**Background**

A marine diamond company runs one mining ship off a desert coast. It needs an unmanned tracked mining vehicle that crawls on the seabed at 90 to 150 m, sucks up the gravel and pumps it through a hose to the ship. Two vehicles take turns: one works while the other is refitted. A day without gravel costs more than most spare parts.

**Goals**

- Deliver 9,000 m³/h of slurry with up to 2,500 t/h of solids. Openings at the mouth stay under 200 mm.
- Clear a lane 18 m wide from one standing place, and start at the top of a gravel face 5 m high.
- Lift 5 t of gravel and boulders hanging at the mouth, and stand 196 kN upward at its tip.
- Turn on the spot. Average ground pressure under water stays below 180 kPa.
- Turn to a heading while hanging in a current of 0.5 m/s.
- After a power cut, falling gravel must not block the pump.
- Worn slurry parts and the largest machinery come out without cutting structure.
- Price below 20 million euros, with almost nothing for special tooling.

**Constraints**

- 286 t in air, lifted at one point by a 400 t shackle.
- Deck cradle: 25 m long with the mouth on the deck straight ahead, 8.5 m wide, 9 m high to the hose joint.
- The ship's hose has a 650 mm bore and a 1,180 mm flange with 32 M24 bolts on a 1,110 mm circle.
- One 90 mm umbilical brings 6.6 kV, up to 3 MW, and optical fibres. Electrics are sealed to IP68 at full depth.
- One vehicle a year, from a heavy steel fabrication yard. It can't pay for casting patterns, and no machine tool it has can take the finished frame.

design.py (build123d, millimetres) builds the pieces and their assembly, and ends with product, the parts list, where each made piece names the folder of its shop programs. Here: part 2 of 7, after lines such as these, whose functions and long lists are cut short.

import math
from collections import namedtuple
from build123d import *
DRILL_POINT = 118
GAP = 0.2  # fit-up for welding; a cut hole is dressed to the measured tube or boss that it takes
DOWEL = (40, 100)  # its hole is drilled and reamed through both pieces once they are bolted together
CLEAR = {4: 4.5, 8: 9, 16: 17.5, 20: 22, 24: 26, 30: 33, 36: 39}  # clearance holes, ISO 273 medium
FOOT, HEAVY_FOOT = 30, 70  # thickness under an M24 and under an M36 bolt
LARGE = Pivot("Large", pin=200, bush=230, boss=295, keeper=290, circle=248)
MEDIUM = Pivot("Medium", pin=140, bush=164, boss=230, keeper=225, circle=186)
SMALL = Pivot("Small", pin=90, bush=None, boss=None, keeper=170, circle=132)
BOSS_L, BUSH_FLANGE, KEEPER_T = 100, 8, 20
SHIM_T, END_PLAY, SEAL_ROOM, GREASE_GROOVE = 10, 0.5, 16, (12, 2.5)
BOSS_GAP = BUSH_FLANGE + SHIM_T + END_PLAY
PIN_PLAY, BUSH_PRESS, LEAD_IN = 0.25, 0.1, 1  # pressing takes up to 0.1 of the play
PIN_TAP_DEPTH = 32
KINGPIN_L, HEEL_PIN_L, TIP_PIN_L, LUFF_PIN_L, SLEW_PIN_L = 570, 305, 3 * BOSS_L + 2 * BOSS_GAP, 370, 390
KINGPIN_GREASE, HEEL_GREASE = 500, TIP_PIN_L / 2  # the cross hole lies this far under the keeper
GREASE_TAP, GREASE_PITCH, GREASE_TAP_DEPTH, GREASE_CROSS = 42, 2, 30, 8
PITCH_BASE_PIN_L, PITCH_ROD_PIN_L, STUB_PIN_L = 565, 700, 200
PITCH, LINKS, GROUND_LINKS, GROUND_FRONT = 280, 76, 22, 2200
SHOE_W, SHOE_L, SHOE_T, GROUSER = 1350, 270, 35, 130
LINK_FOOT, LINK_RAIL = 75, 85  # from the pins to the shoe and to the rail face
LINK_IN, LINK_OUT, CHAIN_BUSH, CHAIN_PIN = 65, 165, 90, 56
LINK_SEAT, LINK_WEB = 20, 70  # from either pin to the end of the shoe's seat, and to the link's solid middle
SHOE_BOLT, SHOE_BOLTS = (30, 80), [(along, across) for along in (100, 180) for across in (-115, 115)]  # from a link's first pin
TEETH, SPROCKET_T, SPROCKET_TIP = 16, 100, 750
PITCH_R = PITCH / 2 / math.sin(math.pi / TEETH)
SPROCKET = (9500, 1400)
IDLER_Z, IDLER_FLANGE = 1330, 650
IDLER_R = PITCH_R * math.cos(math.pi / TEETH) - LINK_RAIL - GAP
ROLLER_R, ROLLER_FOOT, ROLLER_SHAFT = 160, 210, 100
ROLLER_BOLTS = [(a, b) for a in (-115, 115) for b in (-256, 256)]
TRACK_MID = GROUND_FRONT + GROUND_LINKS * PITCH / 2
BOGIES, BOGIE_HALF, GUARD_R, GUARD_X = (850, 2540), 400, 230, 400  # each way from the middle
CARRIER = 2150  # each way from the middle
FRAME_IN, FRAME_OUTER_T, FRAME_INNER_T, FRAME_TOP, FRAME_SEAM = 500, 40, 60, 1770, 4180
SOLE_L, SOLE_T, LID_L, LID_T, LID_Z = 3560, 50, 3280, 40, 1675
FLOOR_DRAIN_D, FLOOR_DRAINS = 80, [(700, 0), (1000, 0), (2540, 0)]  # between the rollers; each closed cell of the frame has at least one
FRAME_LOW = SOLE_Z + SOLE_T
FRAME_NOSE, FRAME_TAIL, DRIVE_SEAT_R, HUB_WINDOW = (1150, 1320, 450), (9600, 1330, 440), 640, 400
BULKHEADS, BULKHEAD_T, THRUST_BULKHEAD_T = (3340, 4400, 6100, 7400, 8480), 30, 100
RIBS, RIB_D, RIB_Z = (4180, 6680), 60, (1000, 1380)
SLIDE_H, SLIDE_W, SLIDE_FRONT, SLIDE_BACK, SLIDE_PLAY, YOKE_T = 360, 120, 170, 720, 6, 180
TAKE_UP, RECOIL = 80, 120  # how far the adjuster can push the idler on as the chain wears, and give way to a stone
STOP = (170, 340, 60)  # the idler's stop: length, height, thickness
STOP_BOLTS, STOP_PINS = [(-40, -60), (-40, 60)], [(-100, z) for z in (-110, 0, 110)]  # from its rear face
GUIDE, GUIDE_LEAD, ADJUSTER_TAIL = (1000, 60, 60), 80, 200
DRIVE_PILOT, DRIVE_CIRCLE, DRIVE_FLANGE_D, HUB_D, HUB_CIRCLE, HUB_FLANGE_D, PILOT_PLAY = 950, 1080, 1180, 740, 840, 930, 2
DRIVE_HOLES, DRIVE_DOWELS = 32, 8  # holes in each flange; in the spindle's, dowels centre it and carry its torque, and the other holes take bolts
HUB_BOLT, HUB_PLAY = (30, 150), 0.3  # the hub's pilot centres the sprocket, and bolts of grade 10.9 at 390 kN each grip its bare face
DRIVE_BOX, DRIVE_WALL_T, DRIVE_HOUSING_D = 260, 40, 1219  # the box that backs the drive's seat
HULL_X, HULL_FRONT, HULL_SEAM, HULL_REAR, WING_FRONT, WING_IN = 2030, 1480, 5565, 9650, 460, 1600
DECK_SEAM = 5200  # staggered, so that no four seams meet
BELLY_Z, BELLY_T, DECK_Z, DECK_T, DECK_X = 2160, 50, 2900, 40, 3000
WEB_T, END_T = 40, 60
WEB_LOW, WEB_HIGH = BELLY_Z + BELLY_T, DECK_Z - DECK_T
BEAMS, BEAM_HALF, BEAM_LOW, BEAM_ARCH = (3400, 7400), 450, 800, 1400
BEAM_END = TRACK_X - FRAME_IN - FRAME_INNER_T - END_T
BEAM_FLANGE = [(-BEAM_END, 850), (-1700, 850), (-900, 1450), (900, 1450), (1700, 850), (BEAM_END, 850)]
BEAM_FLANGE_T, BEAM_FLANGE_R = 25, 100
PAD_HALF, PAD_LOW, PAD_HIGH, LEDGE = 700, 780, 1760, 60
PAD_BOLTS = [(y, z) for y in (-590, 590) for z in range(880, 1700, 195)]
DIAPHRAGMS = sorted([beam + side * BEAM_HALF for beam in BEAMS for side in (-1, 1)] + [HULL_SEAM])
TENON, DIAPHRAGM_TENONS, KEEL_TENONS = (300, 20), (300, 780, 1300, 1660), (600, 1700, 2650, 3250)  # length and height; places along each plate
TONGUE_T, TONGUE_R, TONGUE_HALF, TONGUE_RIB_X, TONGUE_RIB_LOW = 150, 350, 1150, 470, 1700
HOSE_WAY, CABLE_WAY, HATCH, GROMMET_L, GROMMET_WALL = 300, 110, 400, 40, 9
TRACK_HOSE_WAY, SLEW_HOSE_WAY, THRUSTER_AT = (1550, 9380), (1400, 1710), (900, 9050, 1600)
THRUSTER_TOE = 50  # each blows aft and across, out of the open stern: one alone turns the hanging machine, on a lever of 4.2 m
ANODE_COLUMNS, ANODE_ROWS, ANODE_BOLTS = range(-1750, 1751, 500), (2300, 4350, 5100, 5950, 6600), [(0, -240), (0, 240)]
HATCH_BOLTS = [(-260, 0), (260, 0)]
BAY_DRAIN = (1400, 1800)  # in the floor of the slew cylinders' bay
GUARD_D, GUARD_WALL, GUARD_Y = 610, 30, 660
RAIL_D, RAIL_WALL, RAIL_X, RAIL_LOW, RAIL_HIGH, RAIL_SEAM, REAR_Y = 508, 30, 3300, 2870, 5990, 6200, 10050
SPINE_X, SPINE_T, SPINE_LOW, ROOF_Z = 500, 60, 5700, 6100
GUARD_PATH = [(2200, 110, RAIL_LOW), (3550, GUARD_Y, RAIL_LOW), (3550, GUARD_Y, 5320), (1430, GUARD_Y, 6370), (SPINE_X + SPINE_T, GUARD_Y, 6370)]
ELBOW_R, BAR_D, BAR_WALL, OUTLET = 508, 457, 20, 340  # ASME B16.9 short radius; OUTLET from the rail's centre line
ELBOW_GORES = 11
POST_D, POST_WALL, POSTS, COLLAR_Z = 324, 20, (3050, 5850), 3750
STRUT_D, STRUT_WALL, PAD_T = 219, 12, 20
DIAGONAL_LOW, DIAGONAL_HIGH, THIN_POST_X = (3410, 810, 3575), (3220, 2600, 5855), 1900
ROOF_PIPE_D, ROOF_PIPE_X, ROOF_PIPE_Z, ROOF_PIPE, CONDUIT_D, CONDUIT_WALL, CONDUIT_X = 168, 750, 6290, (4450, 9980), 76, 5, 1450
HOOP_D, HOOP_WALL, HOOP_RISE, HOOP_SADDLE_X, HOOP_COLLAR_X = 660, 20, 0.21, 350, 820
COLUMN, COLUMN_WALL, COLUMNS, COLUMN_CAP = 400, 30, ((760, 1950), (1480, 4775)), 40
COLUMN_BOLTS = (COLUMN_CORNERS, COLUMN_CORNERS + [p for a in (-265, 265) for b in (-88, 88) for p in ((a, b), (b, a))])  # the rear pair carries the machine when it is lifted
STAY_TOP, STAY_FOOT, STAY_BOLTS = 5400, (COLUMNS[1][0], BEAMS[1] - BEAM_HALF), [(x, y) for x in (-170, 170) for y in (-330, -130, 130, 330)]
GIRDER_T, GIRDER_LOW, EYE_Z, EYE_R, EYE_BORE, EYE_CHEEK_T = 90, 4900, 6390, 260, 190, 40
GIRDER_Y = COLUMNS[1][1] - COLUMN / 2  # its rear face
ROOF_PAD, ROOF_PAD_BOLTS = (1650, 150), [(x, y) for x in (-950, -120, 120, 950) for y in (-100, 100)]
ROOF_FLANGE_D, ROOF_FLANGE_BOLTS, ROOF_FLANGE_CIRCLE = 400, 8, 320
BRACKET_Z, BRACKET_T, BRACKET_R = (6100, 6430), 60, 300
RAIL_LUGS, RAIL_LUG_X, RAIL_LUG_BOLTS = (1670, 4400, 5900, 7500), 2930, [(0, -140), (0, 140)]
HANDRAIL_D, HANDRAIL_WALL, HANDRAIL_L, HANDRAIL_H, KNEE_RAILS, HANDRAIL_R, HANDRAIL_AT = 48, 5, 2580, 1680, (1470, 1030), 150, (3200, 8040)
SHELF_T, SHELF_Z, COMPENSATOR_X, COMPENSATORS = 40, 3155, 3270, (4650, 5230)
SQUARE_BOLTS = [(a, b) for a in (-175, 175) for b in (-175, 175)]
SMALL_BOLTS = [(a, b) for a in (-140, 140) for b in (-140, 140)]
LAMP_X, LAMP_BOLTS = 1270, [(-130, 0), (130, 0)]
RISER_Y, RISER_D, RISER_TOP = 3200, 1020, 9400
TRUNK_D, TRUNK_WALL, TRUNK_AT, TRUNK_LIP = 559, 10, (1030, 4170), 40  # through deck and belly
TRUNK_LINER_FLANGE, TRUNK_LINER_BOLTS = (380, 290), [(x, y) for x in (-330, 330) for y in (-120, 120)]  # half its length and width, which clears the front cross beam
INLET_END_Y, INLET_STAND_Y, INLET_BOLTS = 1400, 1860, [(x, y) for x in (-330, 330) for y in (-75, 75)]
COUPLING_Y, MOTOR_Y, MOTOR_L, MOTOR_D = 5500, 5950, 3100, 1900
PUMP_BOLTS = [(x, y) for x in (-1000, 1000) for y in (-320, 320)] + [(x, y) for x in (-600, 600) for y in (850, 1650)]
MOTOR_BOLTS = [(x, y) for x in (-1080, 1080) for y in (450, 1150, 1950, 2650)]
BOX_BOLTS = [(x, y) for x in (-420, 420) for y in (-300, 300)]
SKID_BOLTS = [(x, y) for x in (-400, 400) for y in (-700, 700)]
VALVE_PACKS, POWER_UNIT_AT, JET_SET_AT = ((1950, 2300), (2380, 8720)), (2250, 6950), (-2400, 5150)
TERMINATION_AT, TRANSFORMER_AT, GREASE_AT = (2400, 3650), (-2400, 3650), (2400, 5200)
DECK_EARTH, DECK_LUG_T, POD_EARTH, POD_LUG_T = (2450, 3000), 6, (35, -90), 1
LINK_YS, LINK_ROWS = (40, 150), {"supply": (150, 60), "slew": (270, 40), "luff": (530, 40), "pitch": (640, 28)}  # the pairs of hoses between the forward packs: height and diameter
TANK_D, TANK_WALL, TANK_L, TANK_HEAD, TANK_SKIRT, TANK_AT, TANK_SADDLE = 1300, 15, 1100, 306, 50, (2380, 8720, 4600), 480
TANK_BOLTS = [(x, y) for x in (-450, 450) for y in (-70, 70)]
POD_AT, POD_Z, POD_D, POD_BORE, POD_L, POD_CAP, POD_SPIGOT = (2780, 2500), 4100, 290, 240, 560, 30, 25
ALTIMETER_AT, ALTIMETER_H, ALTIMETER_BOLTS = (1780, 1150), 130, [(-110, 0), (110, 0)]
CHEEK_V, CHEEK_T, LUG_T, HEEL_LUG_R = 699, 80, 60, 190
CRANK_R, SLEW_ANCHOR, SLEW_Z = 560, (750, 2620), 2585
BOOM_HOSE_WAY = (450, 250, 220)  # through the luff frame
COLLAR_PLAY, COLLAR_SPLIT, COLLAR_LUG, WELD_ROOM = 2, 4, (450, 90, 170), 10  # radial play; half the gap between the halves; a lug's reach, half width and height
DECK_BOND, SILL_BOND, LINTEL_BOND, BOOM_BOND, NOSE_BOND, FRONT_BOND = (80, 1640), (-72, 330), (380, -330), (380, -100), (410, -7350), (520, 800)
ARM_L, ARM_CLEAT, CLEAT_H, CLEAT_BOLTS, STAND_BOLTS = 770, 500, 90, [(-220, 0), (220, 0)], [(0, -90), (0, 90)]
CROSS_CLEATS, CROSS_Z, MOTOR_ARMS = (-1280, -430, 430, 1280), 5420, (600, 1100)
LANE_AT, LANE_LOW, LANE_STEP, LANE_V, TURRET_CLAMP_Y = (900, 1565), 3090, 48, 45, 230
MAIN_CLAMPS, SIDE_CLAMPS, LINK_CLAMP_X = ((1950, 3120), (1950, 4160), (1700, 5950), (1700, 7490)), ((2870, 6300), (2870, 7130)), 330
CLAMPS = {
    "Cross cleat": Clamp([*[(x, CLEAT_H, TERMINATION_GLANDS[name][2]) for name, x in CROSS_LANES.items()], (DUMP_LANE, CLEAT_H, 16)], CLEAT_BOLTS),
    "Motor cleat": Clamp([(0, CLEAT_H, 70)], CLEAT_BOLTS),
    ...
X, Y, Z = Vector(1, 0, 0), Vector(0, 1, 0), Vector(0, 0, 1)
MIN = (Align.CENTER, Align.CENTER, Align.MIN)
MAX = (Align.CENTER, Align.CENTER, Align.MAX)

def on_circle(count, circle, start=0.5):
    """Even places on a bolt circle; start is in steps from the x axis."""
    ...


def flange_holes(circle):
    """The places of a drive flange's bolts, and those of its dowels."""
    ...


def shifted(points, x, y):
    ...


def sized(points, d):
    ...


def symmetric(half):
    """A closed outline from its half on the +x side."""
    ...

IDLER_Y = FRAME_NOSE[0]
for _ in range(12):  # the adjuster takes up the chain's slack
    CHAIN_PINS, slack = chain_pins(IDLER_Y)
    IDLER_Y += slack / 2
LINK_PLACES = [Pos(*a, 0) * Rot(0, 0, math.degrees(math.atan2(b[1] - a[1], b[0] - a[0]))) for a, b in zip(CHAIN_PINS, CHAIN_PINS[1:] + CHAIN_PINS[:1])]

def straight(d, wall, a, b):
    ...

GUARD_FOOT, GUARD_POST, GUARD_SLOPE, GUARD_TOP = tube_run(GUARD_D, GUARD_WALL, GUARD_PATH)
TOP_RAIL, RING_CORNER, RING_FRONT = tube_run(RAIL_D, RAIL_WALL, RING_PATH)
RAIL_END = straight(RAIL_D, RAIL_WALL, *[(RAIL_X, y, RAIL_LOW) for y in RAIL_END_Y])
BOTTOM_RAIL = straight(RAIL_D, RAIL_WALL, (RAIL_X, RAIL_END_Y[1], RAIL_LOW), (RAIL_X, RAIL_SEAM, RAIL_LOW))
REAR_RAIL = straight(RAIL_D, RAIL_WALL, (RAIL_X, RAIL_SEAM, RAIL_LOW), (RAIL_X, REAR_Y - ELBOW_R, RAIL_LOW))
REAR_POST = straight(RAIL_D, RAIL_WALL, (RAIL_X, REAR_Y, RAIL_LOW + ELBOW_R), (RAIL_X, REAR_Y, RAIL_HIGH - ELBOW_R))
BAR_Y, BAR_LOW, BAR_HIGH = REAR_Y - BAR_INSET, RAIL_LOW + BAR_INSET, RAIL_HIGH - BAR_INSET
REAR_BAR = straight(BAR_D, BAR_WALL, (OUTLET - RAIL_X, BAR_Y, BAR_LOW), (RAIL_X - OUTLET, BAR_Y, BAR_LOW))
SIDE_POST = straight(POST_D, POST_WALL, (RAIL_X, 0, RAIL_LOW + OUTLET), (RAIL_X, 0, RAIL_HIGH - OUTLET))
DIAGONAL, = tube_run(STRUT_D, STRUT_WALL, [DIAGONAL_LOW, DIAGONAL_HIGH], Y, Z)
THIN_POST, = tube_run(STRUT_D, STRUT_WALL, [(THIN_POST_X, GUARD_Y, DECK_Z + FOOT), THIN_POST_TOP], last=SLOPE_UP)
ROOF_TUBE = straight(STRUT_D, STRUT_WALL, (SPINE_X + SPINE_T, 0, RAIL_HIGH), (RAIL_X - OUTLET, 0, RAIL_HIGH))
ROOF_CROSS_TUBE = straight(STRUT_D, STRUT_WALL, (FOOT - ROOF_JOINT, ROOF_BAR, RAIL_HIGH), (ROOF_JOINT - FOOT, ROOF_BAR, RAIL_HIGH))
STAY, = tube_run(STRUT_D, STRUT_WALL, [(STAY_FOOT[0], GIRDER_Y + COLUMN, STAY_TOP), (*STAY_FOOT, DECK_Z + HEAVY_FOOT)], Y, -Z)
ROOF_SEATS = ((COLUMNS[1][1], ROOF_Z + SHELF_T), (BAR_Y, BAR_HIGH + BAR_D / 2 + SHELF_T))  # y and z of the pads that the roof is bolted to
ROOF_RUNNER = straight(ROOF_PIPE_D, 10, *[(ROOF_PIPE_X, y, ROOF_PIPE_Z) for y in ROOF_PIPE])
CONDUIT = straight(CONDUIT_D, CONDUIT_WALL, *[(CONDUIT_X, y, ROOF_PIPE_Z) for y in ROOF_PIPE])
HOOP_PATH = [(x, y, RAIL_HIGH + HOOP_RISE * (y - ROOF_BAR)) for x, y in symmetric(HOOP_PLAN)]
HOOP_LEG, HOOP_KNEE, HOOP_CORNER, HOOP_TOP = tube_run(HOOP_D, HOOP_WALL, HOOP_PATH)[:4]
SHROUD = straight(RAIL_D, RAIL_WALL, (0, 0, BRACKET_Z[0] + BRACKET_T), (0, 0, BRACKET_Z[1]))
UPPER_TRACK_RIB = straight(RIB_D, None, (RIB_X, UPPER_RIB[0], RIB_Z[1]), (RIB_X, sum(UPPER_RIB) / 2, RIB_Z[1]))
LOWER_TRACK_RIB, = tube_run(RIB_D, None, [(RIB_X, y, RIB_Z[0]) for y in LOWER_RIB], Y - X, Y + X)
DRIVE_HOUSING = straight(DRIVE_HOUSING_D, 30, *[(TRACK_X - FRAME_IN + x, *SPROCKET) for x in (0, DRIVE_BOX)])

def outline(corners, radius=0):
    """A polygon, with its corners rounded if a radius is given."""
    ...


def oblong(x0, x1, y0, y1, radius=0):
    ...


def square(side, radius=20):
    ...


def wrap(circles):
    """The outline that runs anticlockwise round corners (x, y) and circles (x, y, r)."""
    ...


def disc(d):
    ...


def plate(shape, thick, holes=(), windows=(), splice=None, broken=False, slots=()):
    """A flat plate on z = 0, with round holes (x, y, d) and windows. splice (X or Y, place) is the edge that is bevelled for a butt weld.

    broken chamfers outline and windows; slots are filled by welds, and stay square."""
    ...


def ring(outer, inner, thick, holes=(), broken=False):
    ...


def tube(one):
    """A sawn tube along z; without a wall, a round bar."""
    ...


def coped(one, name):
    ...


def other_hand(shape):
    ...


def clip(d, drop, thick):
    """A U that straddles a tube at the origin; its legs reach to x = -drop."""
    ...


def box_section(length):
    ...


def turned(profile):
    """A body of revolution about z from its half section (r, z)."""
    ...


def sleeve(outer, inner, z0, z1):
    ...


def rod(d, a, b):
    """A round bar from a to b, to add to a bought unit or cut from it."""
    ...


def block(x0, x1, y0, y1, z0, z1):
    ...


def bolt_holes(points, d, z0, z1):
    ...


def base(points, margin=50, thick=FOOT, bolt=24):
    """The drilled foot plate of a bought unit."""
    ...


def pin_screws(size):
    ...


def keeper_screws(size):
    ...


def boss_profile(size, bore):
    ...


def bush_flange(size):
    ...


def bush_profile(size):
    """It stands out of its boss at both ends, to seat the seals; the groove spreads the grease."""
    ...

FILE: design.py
def pin_profile(size, length):
    r = (size.pin - PIN_PLAY) / 2
    return [(0, 0), (r - LEAD_IN, 0), (r, -LEAD_IN), (r, 8 - length), (r - 3, -length), (0, -length)]


def pin_boss(size):
    """Welded into a plate, then bored in line; the pin's keeper is screwed to it."""
    with BuildPart() as part:
        add(turned(boss_profile(size, size.pin)))
        with Locations(pin_screws(size)):
            Cylinder(16 / 2, PIN_TAP_DEPTH, align=MAX, mode=Mode.SUBTRACT)
    return part.part


def pin(size, length, cross=None, fed=0):
    """A pin that runs in a bush has a grease way, from its end at z = fed to a cross hole under the bush."""
    with BuildPart() as part:
        add(turned(pin_profile(size, length)))
        with Locations(keeper_screws(size)):
            Cylinder(16 / 2, PIN_TAP_DEPTH, align=MAX, mode=Mode.SUBTRACT)
        if cross:
            r, depth = (GREASE_TAP - GREASE_PITCH) / 2, abs(fed + cross) + 2 * GREASE_CROSS
            way = [(0, 0), (GREASE_TAP / 2, 0), (GREASE_TAP / 2, GREASE_TAP_DEPTH), (r, GREASE_TAP_DEPTH), (r, depth), (0, depth + r / math.tan(math.radians(DRILL_POINT / 2)))]
            add([turned([(x, fed + z if fed else -z) for x, z in way]), rod(GREASE_CROSS, (0, 0, -cross), (0, size.pin, -cross))], mode=Mode.SUBTRACT)
    return part.part


def keeper(size, holes=()):
    """Screwed to the pin's end and to the boss, it holds the pin in and stops it turning."""
    return plate(disc(size.keeper), KEEPER_T, [*sized([*pin_screws(size), *keeper_screws(size)], CLEAR[16]), *holes], broken=True)


def make_large_keeper():
    """The grease line of a kingpin or heel pin passes its middle."""
    return keeper(LARGE, [(0, 0, GREASE_TAP + 2)])


def make_medium_keeper():
    return keeper(MEDIUM)


def make_small_keeper():
    return keeper(SMALL)


def make_large_boss():
    return pin_boss(LARGE)


def make_medium_boss():
    return pin_boss(MEDIUM)


def make_large_bush_boss():
    return turned(boss_profile(LARGE, LARGE.bush))


def make_medium_bush_boss():
    return turned(boss_profile(MEDIUM, MEDIUM.bush))


def make_large_bush():
    return turned(bush_profile(LARGE))


def make_medium_bush():
    return turned(bush_profile(MEDIUM))


def shim(size, face):
    """Cut from whichever plate, 2 to 20 thick, leaves the end play between the bosses as they are welded."""
    return ring(face - 2, size.pin + 1, SHIM_T)


def make_large_shim():
    return shim(LARGE, bush_flange(LARGE))


def make_medium_shim():
    return shim(MEDIUM, bush_flange(MEDIUM))


def make_large_tail_shim():
    return shim(LARGE, LARGE.bush)


def make_medium_tail_shim():
    return shim(MEDIUM, MEDIUM.bush)


def v_ring(d):
    """Keeps sand out of a pivot: its lip runs on the next boss's face, and lets spent grease out."""
    r, lip = d / 2, BOSS_GAP + 0.5
    return turned([(r, 0), (r + 9, 0), (r + 9, 10), (r + 4, 10), (r + 13, lip - 2), (r + 12, lip), (r, 11)])


def make_large_flange_seal():
    return v_ring(bush_flange(LARGE))


def make_large_tail_seal():
    return v_ring(LARGE.bush)


def make_medium_flange_seal():
    return v_ring(bush_flange(MEDIUM))


def make_medium_tail_seal():
    return v_ring(MEDIUM.bush)


def make_kingpin():
    return pin(LARGE, KINGPIN_L, KINGPIN_GREASE)


def make_heel_pin():
    return pin(LARGE, HEEL_PIN_L, HEEL_GREASE)


def make_luff_pin():
    return pin(LARGE, LUFF_PIN_L)


def make_slew_pin():
    return pin(MEDIUM, SLEW_PIN_L)


def make_tip_pin():
    return pin(MEDIUM, TIP_PIN_L, HEEL_GREASE, -TIP_PIN_L)


def make_pitch_base_pin():
    return pin(SMALL, PITCH_BASE_PIN_L)


def make_pitch_rod_pin():
    return pin(SMALL, PITCH_ROD_PIN_L)


def make_stub_pin():
    return pin(SMALL, STUB_PIN_L)


def seat(size, x, y):
    """The cut hole for a boss."""
    return x, y, size.boss + 2 * GAP


def small_eye(x, y):
    """The reamed hole and the tapped holes for a small pin."""
    return [(x, y, SMALL.pin), *sized(shifted(pin_screws(SMALL), x, y), 16)]


# ==== Tracks ====
STOP_Y = IDLER_Y - SLIDE_FRONT - TAKE_UP
STOP_HOLES = [*sized(shifted(STOP_BOLTS, STOP_Y, IDLER_Z), CLEAR[24]), *sized(shifted(STOP_PINS, STOP_Y, IDLER_Z), DOWEL[0])]
YOKE_Y = IDLER_Y + SLIDE_BACK
YOKE_BOLTS = [(x, z) for x in (-FRAME_IN + SLIDE_W / 2, FRAME_IN - SLIDE_W / 2) for z in (-110, 110)]
ADJUSTER_BOLTS = [(x, z) for x in (-220, 220) for z in (-110, 110)]
FRAME_FRONT = [FRAME_NOSE, (TRACK_MID - SOLE_L, FRAME_LOW), (FRAME_SEAM, FRAME_LOW), (FRAME_SEAM, FRAME_TOP)]
(DRIVE_BOLTS, DRIVE_PINS), HUB_BOLTS = flange_holes(DRIVE_CIRCLE), on_circle(DRIVE_HOLES, HUB_CIRCLE, 0)


def make_outer_front_plate():
    return plate(wrap(FRAME_FRONT), FRAME_OUTER_T, [(FRAME_NOSE[0] + 50, IDLER_Z, HUB_WINDOW), *STOP_HOLES], splice=(X, FRAME_SEAM), broken=True)


def make_outer_rear_plate():
    return plate(wrap([(FRAME_SEAM, FRAME_LOW), (TRACK_MID + SOLE_L, FRAME_LOW), FRAME_TAIL, (FRAME_SEAM, FRAME_TOP)]), FRAME_OUTER_T, [(SPROCKET[0], FRAME_TAIL[1], HUB_WINDOW)], splice=(X, FRAME_SEAM), broken=True)


def make_inner_front_plate():
    return plate(wrap(FRAME_FRONT), FRAME_INNER_T, [*sized(shifted(PAD_BOLTS, BEAMS[0], 0), 36), *STOP_HOLES], splice=(X, FRAME_SEAM), broken=True)


def make_inner_rear_plate():
    """Carries the final drive"""
    shape = wrap([(FRAME_SEAM, FRAME_LOW), (TRACK_MID + SOLE_L, FRAME_LOW), (*SPROCKET, DRIVE_SEAT_R), (BULKHEADS[-1], FRAME_TOP), (FRAME_SEAM, FRAME_TOP)])
    flange = [(*SPROCKET, DRIVE_PILOT), *sized(shifted(DRIVE_BOLTS, *SPROCKET), 30), *sized(shifted(DRIVE_PINS, *SPROCKET), DOWEL[0])]
    return plate(shape, FRAME_INNER_T, [*flange, *sized(shifted(PAD_BOLTS, BEAMS[1], 0), 36)], splice=(X, FRAME_SEAM), broken=True)


def make_drive_wall():
    """With the inner plate, the housing and two ribs it makes a box round the drive, which takes the chain's offset pull into the frame"""
    root = BULKHEADS[-2] + BULKHEAD_T
    shape = wrap([(root, FRAME_LOW), (TRACK_MID + SOLE_L, FRAME_LOW), (*SPROCKET, DRIVE_SEAT_R), (TRACK_MID + LID_L, LID_Z), (root, LID_Z)])
    return plate(shape, DRIVE_WALL_T, [(*SPROCKET, DRIVE_PILOT + 10)])


def make_drive_housing():
    return tube(DRIVE_HOUSING)


def make_drive_rib():
    end = SPROCKET[0] - math.sqrt((DRIVE_HOUSING_D / 2) ** 2 - (LID_Z - SPROCKET[1]) ** 2)
    return plate(oblong(0, DRIVE_BOX, TRACK_MID + LID_L, end), LID_T)


def make_sole_plate():
    rollers = [bogie + side * BOGIE_HALF for bogie in BOGIES for side in (-1, 1)]
    half = FRAME_IN + FRAME_INNER_T
    return plate(oblong(0, SOLE_L, -half, half), SOLE_T, [*[hole for along in rollers for hole in sized(shifted(ROLLER_BOLTS, along, 0), 24)], *sized(FLOOR_DRAINS, FLOOR_DRAIN_D)], splice=(X, 0), broken=True)


def make_lid_plate():
    """The holes flood the frame."""
    return plate(oblong(0, LID_L, -FRAME_IN, FRAME_IN), LID_T, [*sized(shifted(ROLLER_BOLTS, CARRIER, 0), 24), (400, 0, 300), (1450, 0, 300), (2750, 0, 300)], splice=(X, 0))


def track_bulkhead(thick):
    return plate(oblong(-FRAME_IN, FRAME_IN, FRAME_LOW, LID_Z), thick, [(0, IDLER_Z, ADJUSTER_TAIL + 2)])


def make_track_bulkhead():
    return track_bulkhead(BULKHEAD_T)


def make_tail_bulkhead():
    wall = DRIVE_BOX + DRIVE_WALL_T - FRAME_IN
    return plate(oblong(wall, FRAME_IN, FRAME_LOW, LID_Z), BULKHEAD_T, [((wall + FRAME_IN) / 2, IDLER_Z, ADJUSTER_TAIL)])


def make_thrust_bulkhead():
    """Backs the adjuster, which takes twice the chain's pull in reverse."""
    return track_bulkhead(THRUST_BULKHEAD_T)


def make_roller_guard():
    rise = math.sqrt(GUARD_R ** 2 - ROLLER_FOOT ** 2)
    with BuildSketch() as oval:
        SlotCenterToCenter(2 * BOGIE_HALF + 2 * rise, 2 * GUARD_R)
        split(bisect_by=Plane.XZ.offset(-ROLLER_FOOT))
    return plate(oval.sketch, FOOT, [(side * BOGIE_HALF, 0, 180) for side in (-1, 1)], broken=True)


def make_upright_rib():
    low, high, out = RIB_Z[0] - 70, FRAME_TOP, 105
    slots = [wrap([(-10, z - RIB_D / 2 - GAP), (RIB_D / 2, z, RIB_D / 2 + GAP), (-10, z + RIB_D / 2 + GAP)]) for z in RIB_Z]
    return plate(wrap([(0, low), (out - 40, low + 40, 40), (out - 60, high - 60, 60), (0, high)]), 50, windows=slots, broken=True)


def make_rib_clip():
    return clip(RIB_D, RIB_D / 2, FOOT)


def make_upper_track_rib():
    return tube(UPPER_TRACK_RIB)


def make_lower_track_rib():
    return tube(LOWER_TRACK_RIB)


def make_idler_guide():
    with BuildPart() as part:
        Box(GUIDE[1], GUIDE[2], GUIDE[0], align=MIN)
    return part.part


def make_ledge():
    """The cross beam's pad stands on it, so that the bolts carry no shear."""
    with BuildPart() as part:
        Box(LEDGE, LEDGE, 2 * PAD_HALF, align=MIN)
    return part.part


def make_idler_stop():
    """One closes the guides before each slide block. Its dowels bear half the adjuster's force, and its bolts keep it from tipping."""
    length, high, thick = STOP
    return plate(oblong(-length, 0, -high / 2, high / 2, 20), thick, [*sized(STOP_BOLTS, 24), *sized(STOP_PINS, DOWEL[0])])


def make_idler_yoke():
    return plate(oblong(SLIDE_PLAY - FRAME_IN, FRAME_IN - SLIDE_PLAY, -SLIDE_H / 2, SLIDE_H / 2, 2 * WELD_ROOM), YOKE_T, [*sized(YOKE_BOLTS, CLEAR[30]), *sized(ADJUSTER_BOLTS, 24)])


def make_sprocket():
    seat_r = CHAIN_BUSH / 2 + GAP
    with BuildSketch() as wheel:
        Circle(SPROCKET_TIP)
        with PolarLocations(PITCH_R, TEETH):
            add(wrap([(0, 0, seat_r), (90, -140), (90, 140)]), mode=Mode.SUBTRACT)
    return plate(wheel.sketch, SPROCKET_T, [(0, 0, HUB_D), *sized(HUB_BOLTS, CLEAR[30])])


def make_shoe():
    """A rolled single-grouser section, which bears a roller's whole load on a stone under its overhang; x runs along the chain and z across it."""
    with BuildPart() as part:
        with BuildSketch():
            Rectangle(SHOE_L, SHOE_T, align=(Align.MIN, Align.MIN))
            Rectangle(SHOE_T, GROUSER, align=(Align.MIN, Align.MIN))
        extrude(amount=SHOE_W / 2, both=True)
        with Locations(Plane.XZ), Locations(shifted(SHOE_BOLTS, (SHOE_L - PITCH) / 2, 0)):
            Hole(CLEAR[SHOE_BOLT[0]] / 2)
    return part.part


def make_track_chain():
    """Sealed and greased chain of offset links, bushes and pins, drawn in the machine's y and z; the shoes lie on each link's -y side."""
    middle = (LINK_IN + LINK_OUT) / 2
    with BuildPart() as link:
        for z0, z1, x0, x1 in ((LINK_IN, middle - 2, 0, PITCH - LINK_WEB), (middle + 2, LINK_OUT, PITCH, LINK_WEB)):
            toe = x0 + math.copysign(LINK_SEAT, x1 - x0)
            lobe = [(x0, 0, 66), (toe, -LINK_FOOT), (x1, -LINK_FOOT), (x1, LINK_RAIL), (toe, LINK_RAIL)]
            extrude(wrap(lobe if x1 > x0 else lobe[::-1]).moved(Pos(0, 0, z0)), amount=z1 - z0, dir=Z)
        add(block(LINK_WEB, PITCH - LINK_WEB, -LINK_FOOT, LINK_RAIL, LINK_IN, LINK_OUT))
        add(block(105, PITCH - 105, -20, 35, 0, 2 * LINK_OUT), mode=Mode.SUBTRACT)
        add([rod(SHOE_BOLT[0], (along, -LINK_FOOT, across), (along, 0, across)) for along, across in SHOE_BOLTS], mode=Mode.SUBTRACT)
        mirror(about=Plane.XY)
        Cylinder(CHAIN_BUSH / 2, 2 * LINK_IN)
        Cylinder(CHAIN_PIN / 2, 2 * LINK_OUT + 10)
    with BuildPart() as chain:
        with Locations(LINK_PLACES):
            add(link.part)
    return chain.part


def make_roller_shell():
    half = [(210, ROLLER_SHAFT / 2 + 0.1), (210, ROLLER_R + 25), (175, ROLLER_R + 25), (175, ROLLER_R)]
    return turned([(r, z) for z, r in symmetric(half)])


def make_roller_shaft():
    """With its two end collars; their feet face +y."""
    with BuildPart() as part:
        with BuildSketch(Plane.XY.offset(211)):
            add(wrap([(0, 0, 85), (80, ROLLER_FOOT), (-80, ROLLER_FOOT)]))
            add(oblong(-150, 150, ROLLER_FOOT - FOOT, ROLLER_FOOT))
        extrude(amount=90)
        mirror(about=Plane.XY)
        Cylinder(ROLLER_SHAFT / 2, 620)
        add([rod(CLEAR[24], (a, ROLLER_FOOT - FOOT, b), (a, ROLLER_FOOT, b)) for a, b in ROLLER_BOLTS], mode=Mode.SUBTRACT)
    return part.part


def make_idler_wheel():
    half = [(200, 80.1), (200, 170), (30, 210), (30, 520), (170, 560), (170, IDLER_R), (LINK_IN - 8, IDLER_R), (LINK_IN - 18, IDLER_FLANGE)]  # the tapered flange leads the links in
    return turned([(r, z) for z, r in symmetric(half)])


def make_idler_shaft():
    """With its two slide blocks, which run aft along x."""
    with BuildPart() as part:
        add(block(-SLIDE_FRONT, SLIDE_BACK, -SLIDE_H / 2, SLIDE_H / 2, FRAME_IN - SLIDE_W, FRAME_IN - SLIDE_PLAY))
        chamfer(part.edges().filter_by(Axis.X).group_by(Axis.Z)[-1], WELD_ROOM)
        add(rod(260, (0, 0, 201), (0, 0, FRAME_IN - SLIDE_W)))
        add(sleeve(300, 200, FRAME_IN - 25, FRAME_IN), mode=Mode.SUBTRACT)
        mirror(about=Plane.XY)
        Cylinder(80, 420)
        add([rod(30, (SLIDE_BACK - 60, z, x), (SLIDE_BACK, z, x)) for x, z in YOKE_BOLTS], mode=Mode.SUBTRACT)
    return part.part


def make_track_adjuster():
    """A ram of 320 mm bore, with a nitrogen accumulator at 220 bar as its recoil spring; its tail sits in the first bulkhead."""
    length = BULKHEADS[0] - YOKE_Y - YOKE_T
    with BuildPart() as part:
        add(base(ADJUSTER_BOLTS))
        add(turned([(0, FOOT), (160, FOOT), (160, 280), (200, 280), (200, length), (ADJUSTER_TAIL / 2, length), (ADJUSTER_TAIL / 2, length + 90), (0, length + 90)]))
        add([rod(200, (320, 0, 400), (320, 0, length - 60)), block(150, 320, -50, 50, length - 200, length - 80)])
    return part.part


# The final drive; z points out of the machine from the chain's middle
DRIVE_FACE = -FRAME_IN - FRAME_INNER_T
DRIVE_BEARINGS, DRIVE_STAGES = (-290, -110), (40, 140, 220)
TRACK_MOTOR_BOLTS = on_circle(4, 430)


def make_drive_spindle():
    """With the three planet carriers; the teeth aren't drawn"""
    back, pilot = DRIVE_FACE - 50, (DRIVE_PILOT - PILOT_PLAY) / 2
    with BuildPart() as part:
        add(turned([(150, back), (DRIVE_FLANGE_D / 2, back), (DRIVE_FLANGE_D / 2, DRIVE_FACE), (pilot, DRIVE_FACE), (pilot, -490), (360, -420), (360, -345), (215, -345), (215, DRIVE_BEARINGS[0]),
                    (190, DRIVE_BEARINGS[0]), (190, -20), (270, -20), (270, 10), (50, 10), (50, -400), (150, -400)]))
        for z, high in zip(DRIVE_STAGES, (80, 60, 50)):
            add([rod(245, (x, y, z), (x, y, z + high)) for x, y in on_circle(4, 370)])
        add([rod(70, (x, y, 0), (x, y, 280)) for x, y in on_circle(4, 370)])
        add(rod(180, (-380, 0, back), (-380, 0, back - 300)))  # the gear oil's compensator
        add([*bolt_holes(DRIVE_BOLTS, CLEAR[30], back, DRIVE_FACE), *bolt_holes(DRIVE_PINS, DOWEL[0], back, DRIVE_FACE), *bolt_holes(TRACK_MOTOR_BOLTS, 24, back, back + 45)], mode=Mode.SUBTRACT)
    return part.part


def make_drive_hub():
    """A cone leads the sprocket from the barrel up onto the pilot."""
    face, r, pilot, flange = -SPROCKET_T / 2, (HUB_D - PILOT_PLAY) / 2, (HUB_D - HUB_PLAY) / 2, HUB_FLANGE_D / 2
    with BuildPart() as part:
        add(turned([(290, -343), (r, -343), (r, face - 60), (flange, face - 60), (flange, face), (pilot, face), (pilot, -face), (r, 10 - face), (r, 300), (r - 30, 330), (130, 330), (120, 370), (0, 370),
                    (0, 295), (309, 295), (309, -25), (260, -25), (260, -110), (240, -110), (240, -210), (260, -210), (260, -310), (290, -310)]))
        add(bolt_holes(HUB_BOLTS, 30, face - 60, face), mode=Mode.SUBTRACT)
    return part.part


def make_drive_bearing_cone():
    return turned([(190, 0), (218, 0), (232, 80), (190, 80)])


def make_drive_bearing_cup():
    return turned([(218.2, 0), (260, 0), (260, 80), (232.2, 80)])


def make_drive_face_seal():
    return sleeve(579.6, 520, -345, -310.2)


def make_drive_brake():
    """Spring-applied wet discs."""
    return turned([(46, -400), (46, -610), *[p for z in range(-610, -430, 30) for p in ((150, z), (150, z + 20), (140, z + 20), (140, z + 30))], (150, -430), (150, -400)])


def make_track_motor():
    back = DRIVE_FACE - 50
    with BuildPart() as part:
        add(turned([(45.1, back), (255, back), (255, back - FOOT), (175, back - FOOT), (175, back - 330), (150, back - 400), (0, back - 400), (0, back - 330), (125, back - 330), (125, back - 70), (45.1, back - 70)]))
        add(block(130, 210, -120, 120, back - 380, back - 200))  # counterbalance valve and speed pickup
        add(bolt_holes(TRACK_MOTOR_BOLTS, CLEAR[24], back - FOOT, back), mode=Mode.SUBTRACT)
    return part.part


def make_track_motor_rotor():
    """Cylinder block, shaft and sun wheel."""
    back = DRIVE_FACE - 50
    return turned([(0, back - 329), (120, back - 329), (120, back - 71), (45, back - 71), (45, 30), (61, 30), (61, 275), (30, 294), (0, 294)])


# ==== Chassis ====
def twins(at):
    return [(side * at[0], *at[1:]) for side in (1, -1)]


VALVE_PLACES = [at for one in VALVE_PACKS for at in twins(one)]
TANK_FEET = [(x, y + side * TANK_SADDLE) for x, y, _ in twins(TANK_AT) for side in (-1, 1)]
LUG_PLACES = [at for y in RAIL_LUGS for at in twins((RAIL_LUG_X, y))]
VALVE_BOLTS = [(x, y) for x in (-420, 420) for y in (-250, 250)]
CELL_WALLS = (*DIAPHRAGMS, *[COLUMNS[1][1] + side * (COLUMN - COLUMN_WALL) / 2 for side in (-1, 1)])
KEELS = (HULL_FRONT + END_T, HULL_SEAM)
COLUMN_PINS = [(-265, 0), (265, 0)]
DECK_CLAMPS = [(name, Pos(*at, DECK_Z) * Rot(0, 0, turn + 180 * (at[0] < 0))) for name, places, turn in (
    ("Main clamp", MAIN_CLAMPS, 0), ("Side clamp", SIDE_CLAMPS, 0), ("Lane clamp", [LANE_AT], 90), ("Link clamp", [(LINK_CLAMP_X, VALVE_PACKS[0][1] + sum(LINK_YS) / 2)], 90)) for one in places for at in twins(one)]
DECK_BOLTED = [(VALVE_BOLTS, VALVE_PLACES), (BOX_BOLTS, [TERMINATION_AT, TRANSFORMER_AT, GREASE_AT]), (SKID_BOLTS, [*twins(POWER_UNIT_AT), JET_SET_AT]), (TANK_BOLTS, TANK_FEET),
               (SMALL_BOLTS, [*twins(POD_AT), *twins((THIN_POST_X, GUARD_Y))]), (RAIL_LUG_BOLTS, LUG_PLACES), (HATCH_BOLTS, twins(SLEW_ANCHOR)), (ALTIMETER_BOLTS, twins(ALTIMETER_AT)), (INLET_BOLTS, [(0, INLET_STAND_Y)])]
TRUNK_HOLE = (*TRUNK_AT, TRUNK_D + 2 * GAP)
DECK_HOLES = [TRUNK_HOLE, *sized(twins(ALTIMETER_AT), CABLE_WAY), *[hole for points, places in DECK_BOLTED for at in places for hole in sized(shifted(points, *at), 24)],
              *sized([*shifted(PUMP_BOLTS, 0, RISER_Y), *shifted(MOTOR_BOLTS, 0, MOTOR_Y), *[p for one, bolts in zip(COLUMNS, COLUMN_BOLTS) for at in twins(one) for p in shifted(bolts, *at)]], 36),
              *sized([p for at in twins(STAY_FOOT) for p in shifted(STAY_BOLTS, *at)], 36), *sized([DECK_EARTH, DECK_BOND], 16), *sized(twins(SLEW_ANCHOR), HATCH), *sized([*twins(TRACK_HOSE_WAY), *twins(SLEW_HOSE_WAY)], HOSE_WAY),
              *sized([p for at in twins(COLUMNS[0]) for p in shifted(COLUMN_PINS, *at)], DOWEL[0]), *sized([tuple((place * Pos(*p)).position)[:2] for name, place in DECK_CLAMPS for p in CLAMPS[name].bolts], 24)]

ANODES = [(x, y) for y in ANODE_ROWS for x in ANODE_COLUMNS if math.dist((x, y), TRUNK_AT) > TRUNK_D]
THRUSTER_SEAT = Pos(THRUSTER_AT) * Rot(0, 0, THRUSTER_TOE)
THRUSTER_HOLES = [at for p in SQUARE_BOLTS for at in twins(tuple((THRUSTER_SEAT * Pos(*p)).position)[:2])]
BELLY_HOLES = [*[hole for at in ANODES for hole in sized(shifted(ANODE_BOLTS, *at), 24)], *sized([*THRUSTER_HOLES, *shifted(TRUNK_LINER_BOLTS, *TRUNK_AT)], 24), TRUNK_HOLE,
               *sized([*twins(TRACK_HOSE_WAY), *twins(BAY_DRAIN), *[at for y in BEAMS for at in twins((250, y))]], HOSE_WAY)]
HULL_OUT = HULL_X + WEB_T + 30


def make_front_belly():
    return plate(oblong(-HULL_OUT, HULL_OUT, HULL_FRONT, DECK_SEAM), BELLY_T, [h for h in BELLY_HOLES if h[1] < DECK_SEAM], splice=(Y, DECK_SEAM), broken=True)


def make_rear_belly():
    return plate(oblong(-HULL_OUT, HULL_OUT, DECK_SEAM, HULL_REAR), BELLY_T, [h for h in BELLY_HOLES if h[1] > DECK_SEAM], splice=(Y, DECK_SEAM), broken=True)


def deck_slots(y0, y1):
    """The tenons of keel and diaphragms stand half way up these slots, which are welded full from above."""
    along, half = TENON[0] / 2 + WELD_ROOM, WEB_T / 2 + WELD_ROOM
    slots = [(side * x, y, along, half) for y in CELL_WALLS for x in DIAPHRAGM_TENONS for side in (-1, 1)] + [(0, start + y, half, along) for start in KEELS for y in KEEL_TENONS]
    return [oblong(x - a, x + a, y - b, y + b) for x, y, a, b in slots if y0 < y < y1]


def tenoned(x0, x1, tenons):
    with BuildSketch() as web:
        add(oblong(x0, x1, WEB_LOW, WEB_HIGH))
        with Locations([(x, WEB_HIGH) for x in tenons]):
            Rectangle(*TENON, align=(Align.CENTER, Align.MIN))
    return web.sketch


def make_front_deck():
    half = [(WING_IN - 100, HULL_FRONT), (WING_IN, WING_FRONT), (HULL_OUT, WING_FRONT), (HULL_OUT, 1000), (DECK_X, HULL_FRONT), (DECK_X, DECK_SEAM)]
    return plate(outline(symmetric(half)), DECK_T, [h for h in DECK_HOLES if h[1] < DECK_SEAM], splice=(Y, DECK_SEAM), broken=True, slots=deck_slots(HULL_FRONT, DECK_SEAM))


def make_rear_deck():
    return plate(oblong(-DECK_X, DECK_X, DECK_SEAM, HULL_REAR), DECK_T, [h for h in DECK_HOLES if h[1] > DECK_SEAM], splice=(Y, DECK_SEAM), broken=True, slots=deck_slots(DECK_SEAM, HULL_REAR))


def make_hatch_cover():
    """Keeps gravel out of the slew cylinders' bay."""
    with BuildSketch() as cover:
        Circle(HATCH / 2 + 25)
        SlotCenterToCenter(math.dist(*HATCH_BOLTS), 90)
    return plate(cover.sketch, FOOT, sized(HATCH_BOLTS, CLEAR[24]))


def make_front_web():
    return plate(outline([(WING_FRONT, WEB_HIGH), (WING_FRONT, WEB_HIGH - 200), (HULL_FRONT, WEB_LOW), (HULL_SEAM, WEB_LOW), (HULL_SEAM, WEB_HIGH)]), WEB_T, splice=(X, HULL_SEAM), broken=True)


def make_rear_web():
    return plate(oblong(HULL_SEAM, HULL_REAR, WEB_LOW, WEB_HIGH), WEB_T, splice=(X, HULL_SEAM))


def make_keel():
    length = HULL_SEAM - HULL_FRONT - END_T
    return plate(tenoned(0, length, KEEL_TENONS), WEB_T, [(along, (WEB_LOW + WEB_HIGH) / 2, HOSE_WAY) for along in (600, 1850, 3200)])


def make_end_plate():
    """The slew cylinders swing in the windows."""
    return plate(oblong(-HULL_X, HULL_X, WEB_LOW, WEB_HIGH), END_T, windows=[oblong(x - 350, x + 350, SLEW_Z - 215, SLEW_Z + 215, 100) for x in (-620, 620)], broken=True)


def make_diaphragm():
    return plate(tenoned(WEB_T / 2, HULL_X, DIAPHRAGM_TENONS), WEB_T, [(x, (WEB_LOW + WEB_HIGH) / 2, HOSE_WAY) for x in (350, 1600)])


def make_outrigger():
    """Its end cradles the bottom rail."""
    x = HULL_X + WEB_T
    return plate(outline([(x, 2420), (RAIL_X - 60, 2540), (RAIL_X - 60, WEB_HIGH), (x, WEB_HIGH)]), WEB_T, [(RAIL_X, RAIL_LOW, RAIL_D + 1), (x + 350, 2660, 180)])


def make_beam_web():
    half = [(900, BEAM_ARCH), (1700, BEAM_LOW), (BEAM_END, BEAM_LOW), (BEAM_END, PAD_HIGH - 20), (HULL_OUT - 20, 1900), (HULL_OUT - 20, BELLY_Z)]
    return plate(outline(symmetric(half)), WEB_T, broken=True)


def make_beam_flange():
    with BuildPart() as part:
        with BuildSketch(Plane.XZ):
            with BuildLine():
                FilletPolyline(*BEAM_FLANGE, radius=BEAM_FLANGE_R + BEAM_FLANGE_T / 2)
            trace(line_width=BEAM_FLANGE_T)
        extrude(amount=BEAM_HALF - WEB_T / 2, both=True)
    return part.part


def make_beam_pad():
    return plate(oblong(-PAD_HALF, PAD_HALF, PAD_LOW, PAD_HIGH, 40), END_T, sized(PAD_BOLTS, CLEAR[36]), broken=True)


def make_tongue():
    return plate(wrap([(0, 0, TONGUE_R), (TONGUE_HALF, HULL_FRONT), (-TONGUE_HALF, HULL_FRONT)]), TONGUE_T, [seat(LARGE, 0, 0)], broken=True)


def make_tongue_rib():
    """Carries the weight of turret and boom from the tongue back to the front cross beam."""
    beam, notch = DIAPHRAGMS[0] - WEB_T / 2, HULL_FRONT - 10
    return plate(outline([(TONGUE_R, WEB_LOW), (TONGUE_R, WEB_LOW - 80), (HULL_FRONT, TONGUE_RIB_LOW), (beam, TONGUE_RIB_LOW), (beam, BELLY_Z), (notch, BELLY_Z), (notch, WEB_LOW)]), END_T, broken=True)


def make_anchor_web():
    """Backs the diaphragm behind a slew cylinder's lugs."""
    return plate(oblong(0, 500, WEB_LOW, WEB_HIGH), WEB_T)


def make_anchor_lug():
    back = DIAPHRAGMS[0] - WEB_T / 2 - SLEW_ANCHOR[1]
    return plate(wrap([(0, 0, 180), (300, back), (-300, back)]), LUG_T, [seat(MEDIUM, 0, 0)])


def grommet(d, lip=12):
    """Keeps hoses and cables off a hole's cut edge."""
    r = d / 2 - GAP
    return turned([(r - GROMMET_WALL, -GROMMET_L), (r, -GROMMET_L), (r, 0), (r + lip, 0), (r + lip, 8), (r - GROMMET_WALL, 8)])


def make_large_grommet():
    return grommet(HOSE_WAY)


def make_medium_grommet():
    return grommet(BOOM_HOSE_WAY[2])


def make_small_grommet():
    return grommet(CABLE_WAY)


def make_conduit_grommet():
    return grommet(CONDUIT_D - 2 * CONDUIT_WALL, CONDUIT_WALL - 1)


def earth_lug(screw, thick):
    """A crimped ring lug; its lead comes in along y."""
    with BuildPart() as part:
        add(plate(oblong(-1.25 * screw, 1.25 * screw, -1.25 * screw, 3 * screw), thick, [(0, 0, CLEAR[screw])]))
        add(rod(1.5 * screw, (0, 2 * screw, 0.8 * screw), (0, 4.5 * screw, 0.8 * screw)))
    return part.part


def make_deck_earth_lug():
    return earth_lug(16, DECK_LUG_T)


def make_pod_earth_lug():
    return earth_lug(4, POD_LUG_T)


def make_clamp(name):
    """A bank of split, lined blocks on its own foot; the screws that close them aren't drawn"""
    lines, bolts = CLAMPS[name]
    half, low, high = max(abs(x) + d / 2 for x, _, d in lines) + 20, min(z - d / 2 for _, z, d in lines) - 25, max(z + d / 2 for _, z, d in lines) + 25
    with BuildPart() as part:
        add(base(bolts, 40))
        add([block(-40, 40, -25, 25, FOOT, high), block(-half, half, -25, 25, low, high)])
        add([rod(d, (x, -25, z), (x, 25, z)) for x, z, d in lines], mode=Mode.SUBTRACT)
    return part.part


def make_cleat_arm():
    return plate(oblong(0, ARM_L, -50, 50), SHELF_T, sized(shifted(CLEAT_BOLTS, ARM_CLEAT, 0), 24), broken=True)


def make_anode():
    with BuildPart() as part:
        add(plate(oblong(-40, 40, -280, 280, 15), FOOT, sized(ANODE_BOLTS, CLEAR[24])))
        with BuildSketch():
            Rectangle(200, 400)
        extrude(amount=120, taper=10)
    return part.part


# ==== Guard frame ====
def make_guard_foot():
    return tube(GUARD_FOOT)


def make_left_guard_post():
    return tube(GUARD_POST)


def make_right_guard_post():
    return other_hand(make_left_guard_post())


def make_guard_slope():
    return tube(GUARD_SLOPE)


def make_guard_top():
    return tube(GUARD_TOP)


def make_guard_cap():
    r = GUARD_D / 2
    return turned([(r, 0), (r, 50), (r - 60, 150), (90, 230), (40, 230), (40, 200), (80, 200), (r - 80, 130), (r - GUARD_WALL, 45), (r - GUARD_WALL, 0)])


def make_top_rail():
    return tube(TOP_RAIL)


def make_ring_corner():
    return tube(RING_CORNER)


def make_ring_front():
    return tube(RING_FRONT)


def make_bottom_rail():
    return tube(BOTTOM_RAIL)


def make_rear_rail():
    return tube(REAR_RAIL)


def make_rear_post():
    return tube(REAR_POST)


def make_rear_bar():
    return tube(REAR_BAR)


def make_rail_end():
    """Coped to both tubes of the guard's lower corner; the weld fills a short groove beside their mitre."""
    return coped(RAIL_END, "Rail end")


def make_right_rail_end():
    return other_hand(make_rail_end())


def make_corner_elbow():
    """A butt-weld elbow with a side outlet. Its bend's centre is the origin, its outlet lies on +x and points to +z. The bend is drawn in gores"""
    with BuildPart() as part:
        for d, outlet, mode in ((RAIL_D, BAR_D, Mode.ADD), (RAIL_D - 2 * RAIL_WALL, BAR_D - 2 * BAR_WALL, Mode.SUBTRACT)):
            with BuildSketch(*[Plane.XZ.rotated((0, 0, 90 * k / ELBOW_GORES - 45)) for k in range(ELBOW_GORES + 1)]):
                with Locations((ELBOW_R, 0)):
                    Circle(d / 2)
            loft(ruled=True, mode=mode)
            add(rod(outlet, (ELBOW_R, 0, 0), (ELBOW_R, 0, OUTLET)), mode=mode)
    return part.part


def welding_outlet(d, wall):
    """MSS SP-97, on a rail along x; the square branches stand on these"""
    with BuildPart() as part:
        add(turned([(d / 2 - wall, 100), (d / 2 + 14, 100), (d / 2 + 14, OUTLET - 50), (d / 2, OUTLET), (d / 2 - wall, OUTLET)]))
        add(rod(RAIL_D + 2 * GAP, (-d, 0, 0), (d, 0, 0)), mode=Mode.SUBTRACT)
    return part.part


def make_post_outlet():
    return welding_outlet(POST_D, POST_WALL)


def make_roof_outlet():
    return welding_outlet(STRUT_D, STRUT_WALL)


def make_side_post():
    return tube(SIDE_POST)


def make_post_collar():
    return ring(POST_D + 110, POST_D + 2 * GAP, 50, broken=True)


def make_rail_collar():
    return ring(RAIL_D + 80, RAIL_D + 2 * GAP, 50, broken=True)


def make_conduit_clip():
    """Straddles the conduit; its legs are coped to the rail."""
    rail = -(RAIL_D + CONDUIT_D) / 2
    legs = lambda r: wrap([(rail, -r), (0, 0, r), (rail, r)])
    return plate(legs(CONDUIT_D / 2 + FOOT), FOOT, [(rail, 0, RAIL_D + 2 * GAP)], [legs(CONDUIT_D / 2 + GAP)])


def make_diagonal():
    return coped(DIAGONAL, "Diagonal")


def make_right_diagonal():
    return other_hand(make_diagonal())


def make_thin_post():
    return coped(THIN_POST, "Thin post")


def make_post_foot():
    return plate(square(370), FOOT, [*sized(SMALL_BOLTS, CLEAR[24]), (0, 0, 60)])


def make_spine():
    """One of the two girders under the riser socket; the guard's top bar and the roof ring end on it."""
    front, top, rear = GUARD_Y - GUARD_D / 2 - 40, GUARD_PATH[-1][2], GIRDER_Y - GIRDER_T
    shape = wrap([(GUARD_Y, top, GUARD_Y - front), (1000, 6020), (1330, SPINE_LOW), (rear, SPINE_LOW), (rear, ROOF_Z), (1950, ROOF_Z), (1750, 6300)])
    return plate(shape, SPINE_T, broken=True)


def make_bracket_plate():
    return plate(wrap([(0, 0, BRACKET_R), (SPINE_X, 420), (SPINE_X, 1300), (-SPINE_X, 1300), (-SPINE_X, 420)]), BRACKET_T, [seat(LARGE, 0, 0)], broken=True)


def make_kingpin_shroud():
    return tube(SHROUD)


REAR_COLUMN_L = SPINE_LOW - DECK_Z - HEAVY_FOOT
FRONT_COLUMN_L = REAR_COLUMN_L - COLUMN_CAP
CROSS_HEAD_L = 2 * (COLUMNS[1][0] + 240)


def make_front_column():
    return box_section(FRONT_COLUMN_L)


def make_rear_column():
    return box_section(REAR_COLUMN_L)


def column_foot(bolts, dowels=()):
    return plate(square(660, 40), HEAVY_FOOT, [*sized(bolts, CLEAR[36]), *sized(dowels, DOWEL[0]), (0, 0, 150)])


def make_front_column_foot():
    """The feet are tacked on the deck with a bar through both kingpins' bores; the dowels bring the frame back to that place."""
    return column_foot(COLUMN_BOLTS[0], COLUMN_PINS)


def make_rear_column_foot():
    return column_foot(COLUMN_BOLTS[1])


def make_stay():
    """Takes the upper kingpin's forward pull down to the rear cross beam."""
    return tube(STAY)


def make_stay_foot():
    return plate(oblong(-240, 240, -400, 400, 40), HEAVY_FOOT, sized(STAY_BOLTS, CLEAR[36]))


def make_column_cap():
    return plate(square(560, 40), COLUMN_CAP, [(0, 0, 150)], broken=True)


def make_cross_head():
    return box_section(CROSS_HEAD_L)


def make_cross_head_cap():
    """The cross head floods through its hole."""
    return plate(square(COLUMN - COLUMN_WALL, 50), PAD_T, [(0, 0, 60)])


def make_lift_girder():
    """Spans the rear columns, with an eye for a 400 t shackle near the centre of gravity"""
    half = COLUMNS[1][0] + COLUMN / 2 - 2 * COLUMN_WALL
    with BuildSketch() as girder:
        add(oblong(-half, half, GIRDER_LOW, ROOF_Z))
        add(wrap([(-560, ROOF_Z), (560, ROOF_Z), (0, EYE_Z, EYE_R)]))
    return plate(girder.sketch, GIRDER_T, [(0, EYE_Z, EYE_BORE), *[(x, CROSS_Z + z, 24) for x in CROSS_CLEATS for z, _ in CLEAT_BOLTS]], broken=True)


def make_eye_cheek():
    return ring(2 * EYE_R - 80, EYE_BORE, EYE_CHEEK_T, broken=True)


ROOF_FLANGE_HOLES = on_circle(ROOF_FLANGE_BOLTS, ROOF_FLANGE_CIRCLE)


def make_roof_pad():
    return plate(oblong(-ROOF_PAD[0], ROOF_PAD[0], -ROOF_PAD[1], ROOF_PAD[1], 30), SHELF_T, sized(ROOF_PAD_BOLTS, 24), broken=True)


def make_roof_sill():
    return plate(oblong(-ROOF_PAD[0], ROOF_PAD[0], -ROOF_PAD[1], ROOF_PAD[1], 30), FOOT, sized(ROOF_PAD_BOLTS, CLEAR[24]), broken=True)


def make_outlet_flange():
    return ring(ROOF_FLANGE_D, STRUT_D - 2 * STRUT_WALL, FOOT, sized(ROOF_FLANGE_HOLES, 24), broken=True)


def make_roof_flange():
    """Tacked to the cross tube while it is bolted to its partner, so that the roof fits the frame as welded."""
    return ring(ROOF_FLANGE_D, STRUT_D - 2 * STRUT_WALL, FOOT, sized(ROOF_FLANGE_HOLES, CLEAR[24]), broken=True)


def make_roof_tube():
    return tube(ROOF_TUBE)


def make_roof_cross_tube():
    return tube(ROOF_CROSS_TUBE)


def make_roof_runner():
    return tube(ROOF_RUNNER)


def make_runner_collar():
    return ring(ROOF_PIPE_D + 70, ROOF_PIPE_D + 2 * GAP, 50, broken=True)


def make_runner_cap():
    return ring(ROOF_PIPE_D - 10, 30, PAD_T)


def make_conduit():
    return tube(CONDUIT)


def runner_support(low):
    shape = wrap([(ROOF_PIPE_X - 180, low), (CONDUIT_X + 120, low), (CONDUIT_X, ROOF_PIPE_Z, 75), (ROOF_PIPE_X, ROOF_PIPE_Z, 125)])
    return plate(shape, PAD_T, [(ROOF_PIPE_X, ROOF_PIPE_Z, ROOF_PIPE_D + 2 * GAP), (CONDUIT_X, ROOF_PIPE_Z, CONDUIT_D + 2 * GAP)], broken=True)


def make_front_runner_support():
    return runner_support(ROOF_SEATS[0][1] + FOOT)


def make_runner_support():
    return runner_support(ROOF_Z)


def make_rear_runner_support():
    return runner_support(ROOF_SEATS[1][1] + FOOT)


def make_hoop_leg():
    return coped(HOOP_LEG, "Hoop leg")


def make_hoop_knee():
    return tube(HOOP_KNEE)


def make_hoop_corner():
    return tube(HOOP_CORNER)


def make_hoop_top():
    return tube(HOOP_TOP)


def make_hoop_foot():
    """Two of these close a leg's end, above and below the cross tube."""
    return plate(disc(HOOP_D), FOOT, [(0, 220, 60)], [oblong(-HOOP_D, HOOP_D, -HOOP_D, STRUT_D / 2)], broken=True)


def make_hoop_collar():
    return ring(HOOP_D + 60, HOOP_D + 2 * GAP, FOOT, broken=True)


def make_roof_clip():
    return clip(STRUT_D, 60, FOOT)


def make_hoop_saddle():
    (y, z), low = HOOP_PATH[3][1:], ROOF_SEATS[1][1] + FOOT
    shape = outline([(BAR_Y - ROOF_PAD[1], low), (BAR_Y + ROOF_PAD[1], low), (y + 150, z - 230), (y - 260, z - 110)])
    return plate(shape, FOOT, [(y, z, HOOP_D + 2 * GAP)], broken=True)


def make_rail_lug():
    reach = RAIL_X - math.sqrt((RAIL_D / 2) ** 2 - (DECK_Z - RAIL_LOW) ** 2) - RAIL_LUG_X
    return plate(oblong(-55, reach, -220, 220), FOOT, sized(RAIL_LUG_BOLTS, CLEAR[24]))


def make_compensator_shelf():
    half = (COMPENSATORS[1] - COMPENSATORS[0]) / 2
    return plate(oblong(-240, 240, -half - 240, half + 240, 60), SHELF_T, [hole for y in (-half, half) for hole in sized(shifted(SQUARE_BOLTS, 0, y), 24)], broken=True)


def make_shelf_saddle():
    return plate(oblong(RAIL_X - 230, RAIL_X + 200, RAIL_LOW + 170, SHELF_Z), PAD_T, [(RAIL_X, RAIL_LOW, RAIL_D + 2 * GAP)])


def make_handrail_sill():
    return plate(oblong(-HANDRAIL_L / 2 - 80, HANDRAIL_L / 2 + 80, -150, 150, 40), PAD_T, broken=True)


def make_handrail():
    with BuildPart() as part:
        with BuildLine():
            FilletPolyline(*[(x * HANDRAIL_L / 2, 0, z) for x, z in ((-1, 0), (-1, HANDRAIL_H), (1, HANDRAIL_H), (1, 0))], radius=HANDRAIL_R)
        with BuildSketch():
            with Locations((-HANDRAIL_L / 2, 0)):
                Circle(HANDRAIL_D / 2)
                Circle(HANDRAIL_D / 2 - HANDRAIL_WALL, mode=Mode.SUBTRACT)
        sweep()
    return part.part


KNEE_RAIL = straight(42, 5, (12 - HANDRAIL_L / 2, 0, 0), (HANDRAIL_L / 2 - 12, 0, 0))
KNEE_NOTCHES = (-12, KNEE_RAIL.length + 12)


def make_knee_rail():
    with BuildPart() as part:
        add(tube(KNEE_RAIL))
        add([rod(HANDRAIL_D + 2 * GAP, (0, -50, z), (0, 50, z)) for z in KNEE_NOTCHES], mode=Mode.SUBTRACT)
    return part.part


def make_lamp_pad():
    return plate(oblong(-175, 175, -70, 70, 30), SHELF_T, sized(LAMP_BOLTS, 24), broken=True)


def make_lamp():
    """On its own bracket; it shines to -y and down."""
    with BuildPart() as part:
        add(base(LAMP_BOLTS, 35))
        add(rod(50, (0, 0, FOOT), (0, 0, 130)))
        with Locations(Pos(0, 0, 180) * Rot(110, 0, 0)):
            add(turned([(0, -110), (60, -110), (75, -80), (75, 40), (100, 80), (100, 110), (88, 110), (0, 125)]))
    return part.part


def make_compensator():
    with BuildPart() as part:
        add(base(SQUARE_BOLTS, 45))
        add(turned([(0, FOOT), (130, FOOT), (130, 110), (200, 110), (200, 150), (180, 150), (180, 1200), (200, 1200), (200, 1240), (125, 1260), (125, 2380), (90, 2440), (25, 2440), (25, 2490), (0, 2490)]))
        add(rod(330, (0, 0, 170), (0, 0, 1180)), mode=Mode.SUBTRACT)
    return part.part
